Subject: Cherry pitter for home kitchens

Hello,

We sell kitchen tools to people who bottle fruit and bake at home. In season they pit several kilos of cherries in an afternoon, and the small pliers they use now are slow and splash juice. We would like you to design a hand-worked countertop cherry pitter that takes the stone out of one cherry at each stroke. We expect to sell about 60,000 a year. It is an everyday product in a crowded market, so cost matters a great deal.

The fruit is 18 to 28 mm across, with stones of 8 to 12 mm. At least 25 cherries should go in at a time, and the next one should come into place by itself. A kilo should take less than ten minutes. Stones left in the fruit are the main complaint about such tools.

The pitted fruit should drop into the user's own bowl, which may be up to 100 mm high. Stones and juice must stay apart from it. There should be room for a litre of them, and the user should see how full it is without opening anything.

One hand must be enough, with no more than 60 N. Some people will lean on it at the end of the stroke, so it should survive 200 N there. It must not tip or creep on a dry worktop.

It has to go into a cupboard in one piece: at most 280 mm long, 120 mm wide and 380 mm high, and under 500 g empty.

Everything that touches fruit must come apart for rinsing without tools, resist fruit acid and meet the European food-contact rules.

Kind regards

---

## What the stroke has to do

A kilo of 24 mm cherries at about 7.5 g each is some 130 strokes. Ten minutes allows 4.5 s a stroke, too little for placing each cherry by hand, so the fruit must feed itself.

There are two load cases:
- **Pitting:** 60 N from the palm, through the cherry into its seat.
- **Leaning on it:** 200 N against the lower stop, which must bypass punch and fruit.

## Getting the pitted cherry out of the way

| Choice | Alternative | Why it loses |
|---|---|---|
| Palm straight on a plunger | Lever of 2:1 | The 70 mm stroke becomes 140 mm of hand travel, with a pivot and arm to pay for |
| Plunger leaning 30° | Upright plunger | The cherry rises straight above its seat and falls back into it, unless another mechanism pushes it aside |
| Sloping groove | Driven rotor | Its drive must stop each pocket exactly under the punch, in a product where cost matters greatly; the stirrer that the groove needs has only to move with the plunger |
| Separate guide for the plunger | Guide moulded into the housing | Its tube leans 30° to the housing's draw and needs long angled cores; it could not come out for rinsing |

The pitted cherry hangs on the punch and rides up with it until the guide's nose strips it off. From seat hole to nose is 61 mm along the axis. A 28 mm cherry stripped there has its centre 47 mm up the axis, which is 47 × sin 30° = 23.5 mm ahead of the hole's centre. The crest between seat and chute is 22 mm ahead, so the cherry falls on the chute's side, if only just. A 20° lean would give 16 mm and drop it behind the crest.

The same 61 mm must hold two cherries. A seated 28 mm cherry reaches 33 mm above the hole, which leaves 27.7 mm for the one hanging above, so two of the largest just touch. The tip rests 63 mm above the hole and must pass right through the wiper, so the stroke is 70 mm.

## Feed, seat and stone hole

The hopper's floor falls 15° from both sides to a groove. The groove falls 10° and narrows from 40 to 32 mm. The guide's rear wall leaves a 38 mm opening above it and holds back all but the smallest fruit riding on the queue.

Twenty-five of the largest cherries fill 540 ml. The hopper's wall stands 47 mm above the housing's shoulders, which makes room for about 620 ml; 20 mm lower it would hold 430 ml, some 20 of them. The guide drops in through a gap in the front wall, so it carries a screen that closes the gap; without it a full load could spill there.

The seat is a cone of 24° a side, 30 mm at its mouth, with a 13.5 mm hole that passes a 12 mm stone. An 18 mm cherry touches it on a 16.4 mm circle and a 28 mm one on 25.6 mm, so both sit on the cone. The rear is open to the groove and cut upright below it, so that the seat draws from the mould; the fruit bears on the cone's front and sides.

Under the hole lies a silicone wiper with a four-lobed opening. Its flaps stand 6.5 mm apart across the corners. The punch tip, 5.6 mm across its flats, passes them freely; an 8 mm stone must bend them, and they hold it back when the punch rises.

## Punch and return spring

The punch is a 5.5 mm stainless rod with a four-pointed tip 7.5 mm across. The tip has to pass through the spring, which is 8.2 mm inside. The rod stands 164 mm out of the cap. As a cantilever it buckles at π²EI/4L² = 9.87 × 193,000 × 44.9 / (4 × 164²) = 795 N, against 60 N.

The spring has 60 coils of 0.8 mm wire, 9.8 mm outside. Its rate is Gd⁴/8D³n = 70,000 × 0.41 / (8 × 729 × 60) = 0.082 N/mm. From 238 mm free to 166 mm at rest gives 5.9 N; 96 mm at full stroke gives 11.6 N. Solid length is about 48 mm. The punch inside it keeps this slender coil from buckling.

## Sliding, stopping and coming apart

An oval sleeve slides on an oval tube, so the plunger cannot turn and the tip's points stay in line with the wiper's lobes. Two barbed tongues in the tube catch a ledge in the sleeve by 1.1 mm. They are the upper stop, and squeezing them frees the plunger for rinsing.

At the bottom, a ring in the cap meets the tube's end. The 200 N then goes through guide, housing and container to the feet.

The guide snaps into the housing with two clips. The top only rests on the container, located by a lip with 0.35 mm of play a side, so it lifts straight off.

## Standing still

The plunger's axis meets the counter at x = 115 mm, between feet at 11.5 and 133 mm, so a push along the axis cannot tip the product. At 200 N the sideways share is 100 N on 173 N plus 4 N of weight, so the feet need a friction coefficient of 0.56. That calls for rubber.

## Pieces and how they are made

At 60,000 a year, moulds pay for themselves on every plastic piece.

| Piece | Material | Process | What it asks of the shape |
|---|---|---|---|
| Container | SAN, clear | Injection moulding, polished straight-pull mould | 1° draft, notch open to the rim |
| Feet (4) | Silicone | Compression moulding | Hollow plug, parting at the shoulder |
| Housing | ABS | Injection moulding, one side blade; warning pad-printed on both sides of the hopper | Hopper opens upward, skirt downward; blade forms the wiper's slot |
| Guide | Acetal | Injection moulding, two halves and two cores along the tube | Cores meet at the nose; the screen thins toward its sides |
| Sleeve | ABS | Injection moulding | Bore widens toward the cap, so the ledge is no undercut |
| Cap | ABS | Injection moulding, straight pull | Hollow dome, ribbed boss |
| Punch | Stainless 304 | Headed from wire, tip trimmed, necks and knurl rolled | Small upset, 5.5 to 7.5 mm |
| Wiper | Silicone sheet, 60 Shore A | Steel-rule die, one stroke | One thickness, rounded corners |
| Spring | Stainless 304 | Coiled | Closed ends |

SAN is clear and stiffer than ordinary clear polystyrene, and costs less than polycarbonate. Acetal suits tongues that bend often and slides well on ABS. No piece is bought ready-made; the stainless wire and the silicone sheet come in as stock.

## Order of assembly

1. Press the feet into the container.
2. Press the punch into the cap; two flats set its angle. Weld the sleeve to the cap ultrasonically.
3. Snap the guide into the housing and pull the wiper through its slot.
4. Drop in the spring and push the plunger down over the barbs.
5. Set the top on the container.

## Check against the brief

| Target | Verdict |
|---|---|
| 280 × 120 × 380 mm | Met: 245 × 104 × 345 mm; the changes called for below make it about 275 mm long, legs folded |
| Under 500 g | To be tested; estimate about 440 g, which leaves 60 g for all the changes called for below; their weights are still to be added up |
| Bowl 100 mm high | Met: 102.6 mm under the chute's lip and 102 mm under the hook behind it, which leaves 2 mm to slide the bowl in. A container 5 mm lower would leave only 97.6 mm under the lip |
| Pitted fruit into the bowl, stones and juice apart from it | To be tested: a 28 mm cherry only just clears the crest, and juice clinging to the fruit goes down the chute with it |
| 1 litre of stones and juice, visible | Met by volume: about 1.35 litres below the notch. Stones heap up under the hole, so a full load may need a shake to level it |
| 25 cherries at a time | Met by volume: level full, about 620 ml takes some 46 cherries of 24 mm, or 25 × 620/540 = 28.7, so 28 whole ones, of 28 mm. A tenth more than the 540 ml that 25 of the largest fill is about 600 ml, which leaves 20 ml for the stirrer called for below |
| Next cherry comes by itself | Missed with a heaped hopper: nothing stirs it, so it can stall after a few cherries and need a shake or a finger, which can reach the punch. The plunger must drive a stirrer, whose shape and drive are still to be worked out and tested on fruit; it costs a piece, some of the 60 N and some of the spring's 5.9 N at the top, which must also strip the cherry. A finger still fits wherever a cherry does, so the hopper carries a printed warning against reaching in |
| A kilo in ten minutes | To be tested, because of those stalls |
| Fruit 18 to 28 mm, stones 8 to 12 mm; stones removed | Passages met (31 mm chute, 13.5 mm hole); removal to be tested |
| 60 N by hand | To be tested on fruit; the spring takes up to 11.6 N of it, and the stirrer a share still to be measured |
| 200 N at the end of the stroke | To be tested |
| No tipping or creeping | Tipping met only for a push near the axis, missed for steeper and flatter ones; creeping to be tested |
| Rinsing without tools | Met: top, plunger, spring, guide and wiper all come out |
| Fruit acid, food contact | To be tested on the chosen grades |
| Low cost | Not costed; moulds, pieces and assembly must be priced before release, with the changes called for below |

Trade-offs, all of them still open:
- **Steep and flat pushes.** With the plunger up, a push steeper than about 21° from upright passes in front of the rim and rocks the top; steeper than about 15°, it tips the whole product forward, and flatter than about 32°, backward. The top must latch to the container, the front feet must stand as far forward as the cap, on stiff legs that fold out beside the bowl, and the rear feet 30 mm further back, where 35 mm of length is free. That moves the backward limit only to about 36°, where the feet also need a friction coefficient of about 0.7; the pushes of real users must be measured against both. Still to be worked out are the latch's hold and release, the legs' hinges and locks, and how the rear feet can stand out from a container that draws straight from its mould. The changes called for here, the stirrer, the hopper's printed warning, a second catch for the plunger and the changes to the ribs, the tongues and their stop are not in the model that follows yet; all of them hold up its release.
- **Side play.** A sideways push can move the tip an estimated 1.7 mm off centre where it meets the stone. Ribs in the cap centre it only over the last 16 mm, after it has met the stone. They must reach further down to centre it sooner, and tests on fruit must show whether stones still stay behind.
- **Tongues.** They are the only upper stop, with no buffer and nothing behind them. A free fly-back or a very hard pinch may bring the acetal near its yield; samples must show. If they give way, or are squeezed while nobody holds the cap, the spring throws the pointed punch out. The stop needs a buffer, for which the sleeve must widen, and the tongues a limit to their bending, which must act near their roots, where the fingers press; both are still to be worked out. The instructions say to hold the cap down while squeezing the tongues, but that doesn't remove the hazard: a second catch must stop a plunger that is freed unheld, and has yet to be designed.

design.py (build123d, millimetres) builds the pieces and their assembly, and ends with product, the parts list, where each made piece names the folder of its shop programs. Its other words: bodies: what moves as one, the first standing still; joins: how the copies of a body hold; joints: a tree, each at 0 in the pose drawn; stops: copies that meet at the end of a range; springs: their two ends; order: each copy with the way it comes from, and how far; show: about six seconds of the product at work; limbs: a latch, tab or flap that bends as part of its piece; carries: the load of its use; yearly: how many are made in a year; spec: the ratings, loads, sizes and flows of such a product.

FILE: design.py
"""Countertop plunger cherry pitter. The chute points to -x; the housing's front face is x = 0."""
from math import cos, radians, sqrt, tan

from build123d import *


DRAFT, WALL = 0.6, 2
SLOPE = tan(radians(DRAFT))

# Outline of the housing's skirt at the rim, and heights above the counter
LENGTH, WIDTH, BOW, FRONT_R, REAR_R = 151, 101, 4, 10, 25
FLOOR, RIM, DECK, TOP = 5, 135, 178, 225

# Container and feet
RIM_OUT, BOX_DRAFT, NOTCH_R, NOTCH_Z, NOTCH_PLAY = 1, 1, 21.5, 127.5, 0.4
FEET = [(x, side * y, FLOOR) for x, y in ((11.5, 39), (133, 32)) for side in (-1, 1)]
FOOT_D, BOSS_D, GATE_PAD_D = 19.5, 22, 14
SOCKET_D, SOCKET_H, FOOT_SQUEEZE = 16, 3.5, 0.3
FOOT_RIB = 0.35

# Housing
SKIRT, BAND_OUT, BAND_H, LIP_IN, LIP_H = 2.5, 1.3, 6, 1.35, 5.5
HOPPER_X, HOPPER_R, HOPPER_IN, MOUTH_W = 36.5, 12, 3.5, 59
LIP_NICKS = [(x, side * y, RIM - LIP_H) for x, y in ((2, 31), (26, 48.5), (115, 48.5)) for side in (-1, 1)]
CHANNEL_W, CHUTE_X, CHUTE_FALL, CHUTE_TOP, CHUTE_END = 31, -28, 25, 157.5, 127
HOOK_W, HOOK_T, HOOK_X, HOOK_Z, HOOK_ROOT, HOOK_TOP = 9, 2, -0.5, 102, 106.6, 120
UNDER = 95  # a level below all of the housing
VALLEY_Z, VALLEY_SIDE = 164.5, 15  # the hopper's floor falls from both sides to the groove
CREST_X, GROOVE_X, GROOVE_Z, GROOVE_FALL, GROOVE_W = 26, 46, 127, 10, (32, 40)  # the groove's floor; its width at seat and rear wall

# The plunger's axis: heights named _S are measured along it from the deck
AXIS_X, LEAN, STROKE = 12.5, 30, 70
AXIS = Pos(AXIS_X, 0, DECK) * Rot(0, -LEAN, 0)
SEAT_S, SEAT_CONE, SEAT_D, SEAT_HOLE, FLAP_HOLE = -67, 24, 30, 13.5, 16.5
WIPER_SLOT, HOLDER_R = 2.3, 12.5
WIPER_S = SEAT_S - WIPER_SLOT
WIPER_W, WIPER_T, WIPER_HEAD, WIPER_TAIL, WIPER_GRIP, WIPER_BARB = 22, 2, 30, 30, 8.4, 1
LOBE_L, LOBE_W, LOBE_R = 12, 4, 1

# Guide. Ovals are (across the flats, across the ends, corner radius)
BRIDGE_TOP_W, BRIDGE_FOOT_W, BRIDGE_Z, BRIDGE_FRONT, BRIDGE_X = 50.5, 36, 163, 0.3, 40
BRIDGE_T, GATE_X, GATE_Z, GATE_H = 2.5, 50, 166, 3  # the rear wall's lower edge holds back fruit that rides on the queue
CLIP_X, CLIP_W, CLIP_Y, CLIP_T, CLIP_Z, CLIP_BARB, CLIP_NOSE = 20, 27, 22, 2.2, 155, 1, 4
TUBE, FLAT_R = (19.5, 28, 7), 150
SLOT_X, SLOT_W, SLOT_S = 6.3, 2, 65.5
BORE, TUBE_S, BARB, BARB_L = (15.5, 24, 5), 109, 1.3, 5.5
SPRING_S, NOSE_S, NOSE_D, THROAT_D, FUNNEL_D = -3, -6, 14, 8, 8.6

# Sleeve and cap
SLEEVE, SLEEVE_S, SLEEVE_L, SLEEVE_WALL = (23.6, 35, 9), 81.5, 100, 1.8
CAP, CAP_S, CAP_H, DOME_R = (31.5, 43.5, 10.5), 177, 9, 100
PLAY, LEDGE, RUNNER_W, RUNNER_TURN, RUNNER_DRAFT, RIDGE = 0.2, 12, 2.5, 31, 0.5, 0.4
BOSS_S, CAP_BOSS_D, SPIGOT_H, RIB, RIB_LEAD = 163, 9.8, 3, 1, 4
STOP_S, TONGUE_L = TUBE_S + STROKE, SLEEVE_S + LEDGE + BARB_L - SLOT_S

# Punch and spring
ROD_D, ROD_SEAT, KNURL_L, ROD_PRESS, ROD_FLATS, FLATS_L = 5.5, 20, 6, 0.06, 4.4, 6
NECK_D, NECK_L, NECKS = 4.5, 1.2, (7, 10, 13)  # shorter than the guide's throat, so that they cannot catch in it
TIP_D, TIP_W, TIP_H, TIP_ROOT, TIP_HOLLOW, TIP_TURN = 7.5, 5.6, 4, 6, 3, 45
TIP_S, PUNCH_L = -4, 187.5
SPRING_D, SPRING_WIRE, SPRING_COILS, SPRING_FREE, SPRING_GRIP = 9.8, 0.8, 60, 238, 0.08


def block(out, z0, z1, draft=DRAFT, front=0, front_r=FRONT_R):
    """The body's outline from z0 to z1, standing `out` beyond the skirt at the rim. A negative draft widens upward."""
    corners = [(LENGTH - BOW, -WIDTH / 2), (front, -WIDTH / 2), (front, WIDTH / 2), (LENGTH - BOW, WIDTH / 2)]
    with BuildPart() as part:
        with BuildSketch(Plane.XY.offset(z0)) as plan:
            with BuildLine():
                Polyline(corners)
                ThreePointArc(corners[-1], (LENGTH, 0), corners[0])
            make_face()
            fillet(plan.vertices().group_by(Axis.X)[-1], REAR_R)
            fillet(plan.vertices().group_by(Axis.X)[0], front_r)
            offset(amount=out + (RIM - z0) * tan(radians(draft)))
        extrude(amount=z1 - z0, taper=draft)
    return part.part


def notch(grow=0):
    """The U below the rim: the housing's tab, and the container's notch round it."""
    r, z = NOTCH_R + grow, NOTCH_Z
    with BuildSketch() as sketch:
        with BuildLine():
            ThreePointArc((-r, z), (0, z - r), (r, z))
            Polyline((r, z), (r + 0.3, RIM - 3), (r + 3.3, RIM), (-r - 3.3, RIM), (-r - 0.3, RIM - 3), (-r, z))
        make_face()
        fillet(sketch.vertices().filter_by_position(Axis.Y, RIM - 4, RIM - 2), 5)
    return sketch.sketch


def container_room(grow=0):
    with BuildPart() as room:
        add(block(RIM_OUT - WALL + grow, FLOOR + WALL - grow, RIM, -BOX_DRAFT))
        fillet(room.edges().group_by(Axis.Z)[0], 1)
        with BuildSketch(Plane.XY.offset(FLOOR)):
            with Locations([foot[:2] for foot in FEET]):
                Circle(BOSS_D / 2 - grow)
        extrude(amount=SOCKET_H + WALL - grow, taper=2, mode=Mode.SUBTRACT)
        with BuildSketch(Plane.XY.offset(FLOOR + WALL - grow)):  # pad opposite the gate
            with Locations((LENGTH / 2, 0)):
                Circle(GATE_PAD_D / 2)
        extrude(amount=0.5, taper=70, mode=Mode.SUBTRACT)
    return room.part


def make_container():
    with BuildPart() as container:
        add(block(RIM_OUT, FLOOR, RIM, -BOX_DRAFT))
        fillet(container.edges().group_by(Axis.Z)[0], 1.2)
        add(container_room(), mode=Mode.SUBTRACT)
        with Locations(FEET):  # sockets
            Cylinder(SOCKET_D / 2, 2 * SOCKET_H, mode=Mode.SUBTRACT)
        with BuildSketch(Plane.YZ):
            add(notch(NOTCH_PLAY))
        extrude(amount=2 * WALL, both=True, mode=Mode.SUBTRACT)
    return container.part


def make_foot():
    with BuildPart() as foot:
        Cylinder(FOOT_D / 2, FLOOR, align=(Align.CENTER, Align.CENTER, Align.MAX))
        fillet(foot.edges().sort_by(Axis.Z)[0], 1.5)
        with BuildSketch():
            Circle((SOCKET_D + FOOT_SQUEEZE) / 2)
        extrude(amount=SOCKET_H - 0.3)
        chamfer(foot.edges().sort_by(Axis.Z)[-1], 0.6)
        with Locations((0, 0, SOCKET_H / 2)):  # rib that grips the socket
            Torus((SOCKET_D + FOOT_SQUEEZE) / 2 - FOOT_RIB, 2 * FOOT_RIB)
        with BuildSketch(Plane.XY.offset(3 - FLOOR)):  # hollow plug
            Circle(SOCKET_D / 2 - 3)
        extrude(amount=2 * FLOOR, taper=-2, mode=Mode.SUBTRACT)
    return foot.part


def trough(stations, grow=0, draft=DRAFT):
    """A U channel through stations (x, height of its floor, width)."""
    with BuildPart() as part:
        for x, floor, width in stations:
            r, z = width / 2 + grow, floor + width / 2 / cos(radians(CHUTE_FALL))
            with BuildSketch(Plane.YZ.offset(x)):
                with BuildLine():
                    EllipticalCenterArc((0, z), r, r / cos(radians(CHUTE_FALL)), start_angle=180, arc_size=180)
                    top = r + 50 * tan(radians(draft))
                    Polyline((r, z), (top, z + 50), (-top, z + 50), (-r, z))
                make_face()
        loft(ruled=True)
    return part.part


def on_chute(x):
    return x, RIM + x * tan(radians(CHUTE_FALL)) - CHANNEL_W / 2 / cos(radians(CHUTE_FALL)), CHANNEL_W


def wedge(grow=0):
    """The bridge's outline, seen from the front."""
    with BuildSketch() as sketch:
        half = [(BRIDGE_FOOT_W / 2, BRIDGE_Z), (BRIDGE_TOP_W / 2, DECK), (MOUTH_W / 2, TOP), (MOUTH_W / 2, TOP + 5)]
        Polygon(*half, *[(-y, z) for y, z in reversed(half)], align=None)
        offset(amount=grow)
    return sketch.sketch


def seat_room(grow=0):
    """A cone about the punch, which centres large and small cherries against the push of the queue.
    Its mouth and the rear of its hole run out upright, so that it draws."""
    cone = tan(radians(SEAT_CONE))
    depth = (SEAT_D - SEAT_HOLE) / 2 / cone
    bowl = [(-1, 0, SEAT_HOLE / 2 - cone), (depth, 0, SEAT_D / 2), (depth, 15, SEAT_D / 2 + 0.2)]  # along the axis, upward, radius
    rear = [(-0.5, 0, SEAT_HOLE / 2 - 0.3), (-0.5, 20, SEAT_HOLE / 2 + 1)]
    with BuildPart() as seat:
        for circles in (bowl, rear):
            for s, up, r in circles:
                with BuildSketch(Plane(Pos(0, 0, up) * AXIS).offset(SEAT_S + s)):
                    Circle(r + grow)
            loft(ruled=True)
    return seat.part


def fruit_room(grow=0):
    """All that the cherries pass through: hopper, groove, seat, chute, and the bridge's place above them."""
    groove_end = GROOVE_Z + (LENGTH + WALL - GROOVE_X) * tan(radians(GROOVE_FALL))
    stations = [on_chute(CHUTE_X - 1), on_chute(CREST_X), (GROOVE_X, GROOVE_Z, GROOVE_W[0]), (LENGTH + WALL, groove_end, GROOVE_W[1])]
    walls = block(grow - HOPPER_IN, UNDER, TOP + 5, -DRAFT, HOPPER_X, HOPPER_R)
    with BuildPart() as channel:  # it ends at the hopper's rear wall
        Box(2 * GATE_X, WIDTH / 2, 4 * TOP)
        add(walls)
        add(trough(stations, grow), mode=Mode.INTERSECT)
    with BuildPart() as room:
        with BuildSketch(Plane.YZ):
            z, rise = VALLEY_Z - grow, WIDTH * tan(radians(VALLEY_SIDE))
            Polygon((0, z), (WIDTH, z + rise), (WIDTH, 2 * TOP), (-WIDTH, 2 * TOP), (-WIDTH, z + rise), align=None)
        extrude(amount=2 * LENGTH)
        add(walls, mode=Mode.INTERSECT)
        add(channel.part)
        if not grow:  # the groove's edges are rounded on the fruit's side
            fillet([edge for edge in room.edges() if edge.length > WIDTH / 2 and VALLEY_Z < edge.center().Z < DECK - 5], 2)
        add(seat_room(grow))
        with BuildSketch(Plane.YZ.offset(-5)):
            add(wedge(grow))
        extrude(amount=GATE_X + 5 + PLAY + grow)
    return room.part


def skirt_room(grow=0):
    """The room inside the housing's skirt."""
    return block(grow - SKIRT, UNDER, DECK - WALL + grow) + block(grow - SKIRT, UNDER, TOP - 5, DRAFT, HOPPER_X, HOPPER_R)


def wiper_slot(length):
    """The slot under the seat, from just beyond the holder toward -y."""
    with BuildPart() as slot:
        with BuildSketch(Plane(AXIS).offset(WIPER_S)):
            with Locations((0, HOLDER_R + 1)):
                Rectangle(WIPER_W + 2 * PLAY, length, align=(Align.CENTER, Align.MAX))
        extrude(amount=WIPER_SLOT)
    return slot.part


def flap_hole():
    """The hole under the wiper that its flaps fold into. It flares by more than the lean, so that it draws straight."""
    flare = LEAN + 2
    with BuildPart() as hole:
        with BuildSketch(Plane(AXIS).offset(WIPER_S + 1)):
            Circle(FLAP_HOLE / 2 - tan(radians(flare)))
        extrude(amount=-6, taper=-flare)
    return hole.part


def clip_windows():
    """The guide's two clips pass down through the wedge's flanks here; juice runs the same way into the container."""
    width = CLIP_Y + PLAY - BRIDGE_FOOT_W / 2
    with BuildPart() as windows:
        with BuildSketch(Plane.XY.offset(DECK - 5)):
            with Locations([(CLIP_X, side * (CLIP_Y + PLAY - width / 2)) for side in (-1, 1)]):
                Rectangle(CLIP_W + PLAY, width)
        extrude(amount=CLIP_Z - DECK, taper=-DRAFT)
    return windows.part


def make_housing():
    with BuildPart() as chute:
        add(trough([on_chute(CHUTE_X - 1), on_chute(1)], WALL, -DRAFT))
        with BuildSketch(Plane.XZ) as side:
            fall = (CHUTE_TOP - CHUTE_END) / -CHUTE_X
            Polygon((CHUTE_X, UNDER), (2, UNDER), (2, CHUTE_TOP + 2 * fall), (CHUTE_X, CHUTE_END), align=None)
            fillet(side.vertices().sort_by(Axis.Y)[2], 4)
        extrude(amount=CHANNEL_W, both=True, mode=Mode.INTERSECT)
    with BuildPart() as hook:  # reaches over the container's wall below the notch
        with BuildSketch(Plane.XY.offset(HOOK_TOP)):
            with Locations((HOOK_X, 0)):
                Rectangle(HOOK_T, HOOK_W, align=(Align.MAX, Align.CENTER))
        extrude(amount=HOOK_Z - HOOK_TOP, taper=DRAFT)
        fillet(hook.edges().group_by(Axis.Z)[0].filter_by(Axis.X), HOOK_W / 2 - 0.5)
        with BuildSketch(Plane.XY.offset(HOOK_TOP)):
            Rectangle(2 * RIM_OUT + 1, HOOK_W - 0.5)
        extrude(amount=HOOK_ROOT - HOOK_TOP, taper=DRAFT)
    with BuildPart() as holder:  # boss under the seat for the wiper
        with BuildSketch(Plane.XY.offset(RIM + 1)):
            with Locations(((AXIS * Pos(0, 0, WIPER_S + WIPER_SLOT / 2)).position.X, 0)):
                Circle(HOLDER_R)
        extrude(amount=-30, taper=DRAFT)
        split(bisect_by=Plane(AXIS).offset(WIPER_S - WALL))
    with BuildPart() as housing:
        # Band, flush at the front; shoulders; hopper
        add(block(BAND_OUT, RIM, RIM + BAND_H))
        split(bisect_by=Plane((0, 0, RIM), z_dir=(1, 0, -SLOPE)))
        shoulders = block(0, RIM, DECK)
        add(shoulders.fillet(0.8, shoulders.edges().group_by(Axis.Z)[-1]))
        add(block(0, RIM, TOP, DRAFT, HOPPER_X, HOPPER_R))
        # Lip inside the container's rim, and the tab that closes its notch
        add(block(-LIP_IN, RIM - LIP_H, RIM, -DRAFT))
        with BuildSketch(Plane((RIM * SLOPE, 0, 0), x_dir=(0, 1, 0), z_dir=(1, 0, SLOPE))):
            add(notch())
        extrude(amount=SKIRT + 1)
        add(skirt_room(), mode=Mode.SUBTRACT)
        with Locations(LIP_NICKS):  # nicks in the lip's edge
            Cylinder(2, 2, mode=Mode.SUBTRACT)
        # Floor, groove, seat and chute
        add(fruit_room(WALL) & skirt_room(0.5))
        add([chute.part, hook.part, holder.part])
        with BuildSketch(Plane.XY.offset(CLIP_Z)):  # ribs in the shoulders, under which the guide's clips catch
            with Locations([(CLIP_X, side * (CLIP_Y + WALL / 2)) for side in (-1, 1)]):
                Rectangle(CLIP_W + WALL, WALL)
        extrude(amount=DECK - 5 - CLIP_Z, taper=-DRAFT)
        add([fruit_room(), wiper_slot(2 * HOLDER_R + 2), flap_hole(), clip_windows()], mode=Mode.SUBTRACT)
        ears = housing.edges().filter_by(Axis.X).filter_by_position(Axis.Z, TOP - 0.1, TOP + 0.1)
        fillet(ears.filter_by_position(Axis.Y, -MOUTH_W / 2 - 1, MOUTH_W / 2 + 1), 6)
        rim = housing.faces().sort_by(Axis.Z)[-1].edges()
        fillet([edge for edge in rim if edge.length > 2 * WALL], 0.5)
    return housing.part


def wiper_outline():
    """Corners (x, y, radius): a tapered tail to pull it through the slot by, two barbs, and a head that stops it and is gripped to pull it out."""
    r = WIPER_W / 2
    half = [(r / 2, -WIPER_TAIL, 2), (r + WIPER_BARB, -WIPER_GRIP - 1.5, 1), (r + WIPER_BARB, -WIPER_GRIP, 0.3), (r, -WIPER_GRIP, 0.3),
            (r, WIPER_GRIP, 0.3), (r + 2 * WIPER_BARB, WIPER_GRIP, 0.5), (r + 2 * WIPER_BARB, WIPER_HEAD, 2)]
    return half + [(-x, y, radius) for x, y, radius in reversed(half)]


def make_wiper():
    with BuildPart() as wiper:
        with BuildSketch() as sketch:
            with BuildLine():
                corners = wiper_outline()
                FilletPolyline([c[:2] for c in corners], radius=[c[2] for c in corners], close=True)
            make_face()
            for turn in (0, 90):
                SlotOverall(LOBE_L, LOBE_W, rotation=turn, mode=Mode.SUBTRACT)
            fillet(sketch.vertices().sort_by_distance((0, 0, 0))[:4], LOBE_R)
        extrude(amount=WIPER_T, dir=(0, 0, 1))
    return wiper.part


def oval(sizes, grow, z0, z1, draft=0):
    """A length of the section of tube, sleeve and cap: a circle with two slightly bowed flats. A negative draft widens toward z1."""
    centre = FLAT_R - sizes[0] / 2
    with BuildPart() as part:
        for z, out in ((z0, grow), (z1, grow - abs(z1 - z0) * tan(radians(draft)))):
            flat, end, corner = sizes[0] / 2 + out, sizes[1] / 2 + out, sizes[2] + out
            x = ((centre + flat) ** 2 - end**2 - centre**2) / (2 * centre)
            y = sqrt(end**2 - x**2)
            with BuildSketch(Plane.XY.offset(z)) as section:
                with BuildLine():
                    for k in (-1, 1):
                        ThreePointArc((k * x, -y), (k * flat, 0), (k * x, y))
                        ThreePointArc((-x, k * y), (0, k * end), (x, k * y))
                make_face()
                fillet(section.vertices(), corner)
        loft(ruled=True)
    return part.part


def bridge_side():
    """The bridge seen from the side."""
    with BuildSketch() as sketch:  # its rear wall slopes down to the fruit gate
        Polygon((BRIDGE_FRONT, BRIDGE_Z), (BRIDGE_X, BRIDGE_Z), (BRIDGE_X, GATE_Z), (GATE_X, GATE_Z),
                (GATE_X - GATE_H * tan(radians(LEAN)), GATE_Z + GATE_H), (BRIDGE_X, DECK), (BRIDGE_FRONT, DECK), align=None)
    return sketch.sketch


def under_bridge():
    """The room under the bridge, seen from the side."""
    t, low = BRIDGE_T, CLIP_Z - 2 * CLIP_NOSE
    with BuildSketch() as sketch:
        Polygon((BRIDGE_FRONT + t, low), (GATE_X - t, low), (GATE_X - t, GATE_Z), (BRIDGE_X - t / 2, DECK - t), (BRIDGE_FRONT + t, DECK - t), align=None)
    return sketch.sketch


def screen():
    """Stands on the bridge and closes the gap in the hopper's front wall, through which the guide drops in."""
    with BuildPart() as part:
        with BuildSketch(Plane.XZ):
            with Locations((BRIDGE_X - 1, DECK - 1)):
                Rectangle(BRIDGE_T, TOP - DECK, align=(Align.MAX, Align.MIN))
        extrude(amount=MOUTH_W / 2, both=True, taper=DRAFT)
        with BuildSketch(Plane.YZ):
            add(wedge(-2 * PLAY))
        extrude(amount=LENGTH, mode=Mode.INTERSECT)
    return part.part


def guide_cores(grow=0):
    """The hollows of the guide: the tube's bore with the spring's seat and the punch's throat, and the room between the clips."""
    with BuildPart() as upper:
        add(oval(BORE, grow, TUBE_S, NOSE_S, DRAFT))
        split(bisect_by=Plane(AXIS.inverse() * Pos(0, 0, DECK)))
        with BuildSketch(Plane.XZ):  # the floor drains through the seat; a funnel leads the tip in
            seat = SPRING_D / 2 + PLAY
            Polygon((0, NOSE_S), (THROAT_D / 2, NOSE_S), (THROAT_D / 2, SPRING_S - 1.5), (FUNNEL_D / 2, SPRING_S), (seat, SPRING_S),
                    (seat + 0.1, SPRING_S + 2), (seat + 1.2, SPRING_S + 7), (0, SPRING_S + 7), align=None)
        revolve(axis=Axis.Z)
    with BuildPart() as lower:
        with BuildSketch(Plane(AXIS.inverse() * Plane.XZ.location)):
            add(under_bridge())
        extrude(amount=CHANNEL_W, both=True)
        add(between_clips(), mode=Mode.INTERSECT)
        with BuildSketch(Plane.XY.offset(NOSE_S)):  # nose: its end strips the cherry off the punch
            Circle(NOSE_D / 2)
        extrude(amount=2 * -NOSE_S, taper=-1, mode=Mode.SUBTRACT)
    return upper.part, lower.part


def between_clips():
    with BuildPart() as slab:
        with BuildSketch(Plane.XY.offset(10)):
            Rectangle(2 * LENGTH, 2 * (CLIP_Y - CLIP_T - 0.3))
        extrude(amount=-100, taper=-DRAFT)
    return slab.part

def make_guide():
    with BuildPart() as bridge:
        with BuildSketch(Plane.XZ):
            add(bridge_side())
        extrude(amount=MOUTH_W / 2, both=True, taper=DRAFT)
        with BuildSketch(Plane.YZ):
            add(wedge())
        extrude(amount=LENGTH, mode=Mode.INTERSECT)
        with BuildSketch(Plane.XZ.offset(BRIDGE_FOOT_W / 2 - 1)):  # open at the sides, so that nothing is trapped
            add(under_bridge())
        side = extrude(amount=10, taper=-DRAFT, mode=Mode.SUBTRACT)
        mirror(side, about=Plane.XZ, mode=Mode.SUBTRACT)
        with BuildSketch(Plane.YZ.offset(CLIP_X)):  # clips: pressed together from below, they let the guide lift out
            inner = CLIP_Y - CLIP_T - 0.5
            Polygon((inner, DECK - 1), (inner, CLIP_Z - CLIP_NOSE), (CLIP_Y - 0.5, CLIP_Z - CLIP_NOSE), (CLIP_Y + PLAY + CLIP_BARB, CLIP_Z - 1),
                    (CLIP_Y + PLAY + CLIP_BARB, CLIP_Z), (CLIP_Y, CLIP_Z), (CLIP_Y, DECK - 1), align=None)
            mirror(about=Plane.YZ)
        extrude(amount=CLIP_W / 2, both=True)
        add(screen())
    with BuildPart() as tube:
        add(oval(TUBE, 0, -TUBE[0] / 2, TUBE_S))
        split(bisect_by=Plane(AXIS.inverse() * Pos(0, 0, DECK - 1)))
        chamfer(tube.edges().group_by(Axis.Z)[-1], 0.5)
    with BuildPart() as guide:
        add(AXIS.inverse() * bridge.part)
        add(tube.part)
        fillet([edge for edge in guide.edges(Select.NEW) if (AXIS * edge).center().Z > DECK - 0.5], 0.5)
        # Barbs
        with BuildSketch(Plane.YZ):
            r, s = TUBE[1] / 2, SLEEVE_S + LEDGE
            Polygon((r - 1, s), (r + BARB, s), (r + BARB, s + 1.5), (r - 0.2, s + BARB_L), (r - 1, s + BARB_L), align=None)
        barb = revolve(axis=Axis.Z, revolution_arc=50, mode=Mode.PRIVATE)
        add([Rot(0, 0, turn) * barb for turn in (-25, 155)])
        # Two round-ended slots free each tongue. They join above it, under a ring that ties the tube's walls together
        with BuildSketch(Plane.XZ.offset(BORE[1] / 3)) as slots:
            with Locations((0, SLOT_S)):
                Rectangle(2 * SLOT_X + SLOT_W, TONGUE_L + SLOT_W, align=(Align.CENTER, Align.MIN))
                Rectangle(2 * SLOT_X - SLOT_W, TONGUE_L, align=(Align.CENTER, Align.MIN), mode=Mode.SUBTRACT)
            fillet(slots.vertices().group_by(Axis.Y)[-1], 2.5)
            fillet(slots.vertices().group_by(Axis.Y)[0], 0.9)
        cut = extrude(amount=TUBE[1] / 2, taper=-DRAFT, mode=Mode.SUBTRACT)
        mirror(cut, about=Plane.XZ, mode=Mode.SUBTRACT)
        add(guide_cores(), mode=Mode.SUBTRACT)
    return guide.part

def make_sleeve():
    with BuildPart() as bore:
        add(oval(SLEEVE, -SLEEVE_WALL, LEDGE, SLEEVE_L, -DRAFT))
        with BuildSketch(Plane.XY.offset(LEDGE)):  # six runners bear on the tube's top, clear of the barbs
            for turn in (RUNNER_TURN, 90, -RUNNER_TURN):
                Rectangle(RUNNER_W, 2 * SLEEVE[1], rotation=turn)
        extrude(amount=SLEEVE_L - LEDGE, taper=RUNNER_DRAFT, mode=Mode.SUBTRACT)
        add(oval(TUBE, PLAY, LEDGE, SLEEVE_L, -RUNNER_DRAFT))
    with BuildPart() as sleeve:
        add(oval(SLEEVE, 0, 0, SLEEVE_L, -DRAFT))  # widens toward the cap by its draft
        fillet(sleeve.edges().group_by(Axis.Z)[0], 0.5)
        add(bore.part, mode=Mode.SUBTRACT)
        add(oval(TUBE, PLAY, LEDGE, 0, -DRAFT), mode=Mode.SUBTRACT)  # the mouth runs on the tube; its ledge catches the barbs
        chamfer(sleeve.faces().sort_by(Axis.Z)[0].inner_wires()[0].edges(), 0.4)
        # Energy director for the ultrasonic weld, as moulded: the cap sinks by its height
        middle, top = SLEEVE_L * SLOPE - SLEEVE_WALL / 2, SLEEVE_L + RIDGE
        add(oval(SLEEVE, middle + RIDGE + 0.1, SLEEVE_L, top, 45) - oval(SLEEVE, middle - RIDGE - 0.1, SLEEVE_L, top, -45))
    return sleeve.part


def flats(draft=0):
    """What two flats take off the punch's upper end. They key it in the cap, its four points in line with the wiper's lobes."""
    with BuildPart() as part:
        with BuildSketch():
            with GridLocations(ROD_FLATS + ROD_D, 0, 2, 1):
                Rectangle(ROD_D, ROD_D)
        extrude(amount=-FLATS_L, taper=draft)
    return part.part


def make_cap():
    """z = 0 is the lower edge of its skirt."""
    seat, stop, boss, rod_end = (s - CAP_S for s in (SLEEVE_S + SLEEVE_L + RIDGE, STOP_S, BOSS_S, TIP_S + PUNCH_L))
    with BuildPart() as cap:
        add(oval(CAP, 0, 0, CAP_H + 1, 2))
        with Locations((0, 0, CAP_H - DOME_R)):
            Sphere(DOME_R, rotation=(90, 0, 90), mode=Mode.INTERSECT)
        fillet(cap.faces().sort_by(Axis.Z)[-1].edges(), 2)
        add(oval(CAP, -WALL, 0, seat, 2), mode=Mode.SUBTRACT)
        # A ring that centres the sleeve by its runners, and is the stop against the tube's whole end
        add(oval(TUBE, PLAY + (SLEEVE_L - LEDGE) * tan(radians(RUNNER_DRAFT)) - 0.03, seat, stop, 1))
        with BuildPart(mode=Mode.SUBTRACT):  # hollow under the dome
            add(oval(BORE, 0, stop, CAP_H, 1))
            with Locations((0, 0, CAP_H - DOME_R)):
                Sphere(DOME_R - WALL, rotation=(90, 0, 90), mode=Mode.INTERSECT)
        with BuildPart():  # four ribs brace the boss; they enter the tube's bore and centre the tip in seat and wiper
            add(oval(BORE, 0.5, stop, CAP_H - WALL))
            add(oval(BORE, -PLAY, stop, boss + RIB_LEAD, DRAFT))
            add(oval(BORE, -PLAY - (stop - boss - RIB_LEAD) * SLOPE, boss + RIB_LEAD, boss, 25))
            with BuildSketch(Plane.XY.offset(boss)):
                Rectangle(CAP[1], RIB)
                Rectangle(RIB, CAP[1])
            extrude(amount=CAP_H - boss, taper=-DRAFT, mode=Mode.INTERSECT)
        with BuildSketch(Plane.XY.offset(boss)):  # boss for the punch; the spring bears on its end
            Circle(CAP_BOSS_D / 2)
        extrude(amount=CAP_H - 1 - boss, taper=-DRAFT)
        with BuildSketch(Plane.XY.offset(boss)):  # spigot that grips the spring's end coil, so that it comes off with the plunger
            Circle((SPRING_D + SPRING_GRIP) / 2 - SPRING_WIRE)
        extrude(amount=-SPIGOT_H, taper=2)
        with BuildPart(mode=Mode.SUBTRACT):  # tapered socket for the punch's knurled end, with two flats at its bottom
            with BuildSketch(Plane.XY.offset(rod_end)):
                Circle((ROD_D - ROD_PRESS) / 2 - (ROD_SEAT - KNURL_L) * SLOPE)
            extrude(amount=boss - SPIGOT_H - rod_end, taper=-DRAFT)
            add(Pos(0, 0, rod_end) * Rot(0, 0, TIP_TURN) * flats(DRAFT), mode=Mode.SUBTRACT)
    return cap.part


def punch_profile():
    """The punch before its tip is trimmed square and its necks are rolled: (radius, height).
    The hollow in its end centres the stone, and bevels the square tip to four points."""
    r, tip, taper = ROD_D / 2, TIP_D / 2, ROD_SEAT - KNURL_L
    return [(0, TIP_HOLLOW), (tip - 1.7, TIP_HOLLOW - 0.7), (tip - 0.4, 0), (tip - 0.3, 0), (tip, 1), (tip, TIP_H), (r, TIP_ROOT),
            (r, PUNCH_L - taper), (r - taper * SLOPE, PUNCH_L), (0, PUNCH_L)]


def make_punch():
    with BuildPart() as punch:
        with BuildSketch(Plane.XZ):
            Polygon(*punch_profile(), align=None)
            with Locations([(NECK_D / 2, z) for z in NECKS]):  # on the way up the cherry hangs on the tip and in these necks
                Rectangle(ROD_D, NECK_L, align=Align.MIN, mode=Mode.SUBTRACT)
        revolve(axis=Axis.Z)
        with BuildSketch():
            Circle(TIP_D)
            Rectangle(TIP_W, TIP_W, mode=Mode.SUBTRACT)
        extrude(amount=TIP_ROOT, mode=Mode.SUBTRACT)
        add(Pos(0, 0, PUNCH_L) * flats(), mode=Mode.SUBTRACT)
    return punch.part


def make_spring():
    with BuildPart() as spring:
        with BuildSketch():
            Circle(SPRING_D / 2)
            Circle(SPRING_D / 2 - SPRING_WIRE, mode=Mode.SUBTRACT)
        extrude(amount=BOSS_S - SPRING_S)
    return spring.part


def on_axis(s, y=0):
    return list((AXIS * Pos(0, y, s)).position)


if __name__ == "__main__":
    foot = make_foot()
    assembly = Compound(children=[
        Location() * make_container(),  # Container-1
        *[Pos(place) * foot for place in FEET],  # Foot
        Location() * make_housing(),  # Housing-1
        AXIS * Pos(0, 0, WIPER_S) * make_wiper(),  # Wiper-1
        AXIS * make_guide(),  # Guide-1
        AXIS * Pos(0, 0, SPRING_S) * make_spring(),  # Spring-1
        AXIS * Pos(0, 0, SLEEVE_S) * make_sleeve(),  # Sleeve-1
        AXIS * Pos(0, 0, CAP_S) * make_cap(),  # Cap-1
        AXIS * Pos(0, 0, TIP_S) * Rot(0, 0, TIP_TURN) * make_punch(),  # Punch-1
    ])

UP = list(Plane(AXIS).z_dir)
DOWN = [-v for v in UP]
PALM, FULL_HAND = 60, 200  # newtons: through the cherry on the seat; against the lower stop
FOOT_NAMES = [f"Foot-{k + 1}" for k in range(len(FEET))]

product = {
    "name": "Plunger cherry pitter",
    "yearly": 60000,
    "pieces": {
        "Container": {"folder": "container", "material": "SAN", "finish": "clear"},
        "Foot": {"folder": "foot", "material": "silicone", "finish": "clear"},
        "Housing": {"folder": "housing", "material": "ABS", "finish": "black plastic"},
        "Wiper": {"folder": "wiper", "material": "silicone", "finish": "red rubber"},
        "Guide": {"folder": "guide", "material": "acetal (POM)", "finish": "white plastic"},
        "Spring": {"folder": "spring", "material": "stainless steel 304", "finish": "stainless steel"},
        "Sleeve": {"folder": "sleeve", "material": "ABS", "finish": "white plastic"},
        "Cap": {"folder": "cap", "material": "ABS", "finish": "black plastic"},
        "Punch": {"folder": "punch", "material": "stainless steel 304", "finish": "stainless steel"},
    },
    # The top counts as part of the frame, but only rests on the container and is lifted off to empty it
    "bodies": {"frame": ["Container-1", "Housing-1", "Guide-1"], "plunger": ["Sleeve-1", "Cap-1", "Punch-1"]},
    "joins": [
        *[[name, "Container-1", "press"] for name in FOOT_NAMES],
        ["Housing-1", "Container-1", "rests"],
        ["Wiper-1", "Housing-1", "snap"],
        ["Guide-1", "Housing-1", "snap"],
        ["Sleeve-1", "Cap-1", "weld"],  # ultrasonic, on the ridge at the sleeve's end
        ["Punch-1", "Cap-1", "press"],
    ],
    # The range is the working stroke: with both tongues squeezed in, the plunger also pulls right off for washing
    "joints": [{"name": "plunge", "type": "slide", "on": "frame", "moves": "plunger", "at": on_axis(SLEEVE_S), "axis": DOWN, "range": [0, STROKE]}],
    "stops": [
        {"joint": "plunge", "at": 0, "between": ["Sleeve-1", "near tongue"]},
        {"joint": "plunge", "at": 0, "between": ["Sleeve-1", "far tongue"]},
        {"joint": "plunge", "at": STROKE, "between": ["Cap-1", "Guide-1"]},
    ],
    "limbs": [  # the tongues are squeezed in to free the plunger
        {"name": name, "of": "Guide-1", "box": [[-SLOT_X, y0, SLOT_S], [SLOT_X, y1, SLOT_S + TONGUE_L + SLOT_W / 2]],
         "at": on_axis(SLOT_S, side * BORE[1] / 2), "axis": list(side * Plane(AXIS).x_dir), "range": [0, 3]}
        for name, side, y0, y1 in (("near tongue", -1, -16, -8), ("far tongue", 1, 8, 16))
    ],
    "springs": [{"copy": "Spring-1", "from": ["frame", on_axis(SPRING_S)], "to": ["plunger", on_axis(BOSS_S)]}],
    "carries": [{"on": ["Cap-1"], "newtons": PALM, "way": DOWN}],
    "spec": {
        "size": [245, 104, 345],
        "work": [{"drive": "plunge", "by": "hand", "out": "plunge", "travel": STROKE, "newtons": 30}],
        "loads": [{"on": "Housing-1", "newtons": PALM, "way": DOWN, "at": on_axis(SEAT_S + 2, SEAT_HOLE / 2 + 1)},
                  {"joint": "plunge", "newtons": FULL_HAND}],
    },
    "order": [
        {"put": ["Container-1"]},
        {"put": FOOT_NAMES, "from": [0, 0, -1], "travel": 10},
        {"group": "plunger", "steps": [
            {"put": ["Cap-1"]},
            {"put": ["Punch-1"], "from": DOWN, "travel": 30},
            {"put": ["Sleeve-1"], "from": DOWN, "travel": 200},
        ]},
        {"group": "top", "steps": [
            {"put": ["Housing-1"]},
            {"put": ["Guide-1"], "from": [0, 0, 1], "travel": 75},
            {"put": ["Wiper-1"], "from": [0, 1, 0], "travel": 44},
            {"put": ["Spring-1"], "from": UP, "travel": 110},
            {"put": ["@plunger"], "from": UP, "travel": 180},
        ]},
        {"put": ["@top"], "from": [0, 0, 1], "travel": 45},
    ],
    "show": [step for _ in range(3) for step in ({"move": {"plunge": STROKE}, "seconds": 1}, {"move": {"plunge": 0}, "seconds": 1})],
}
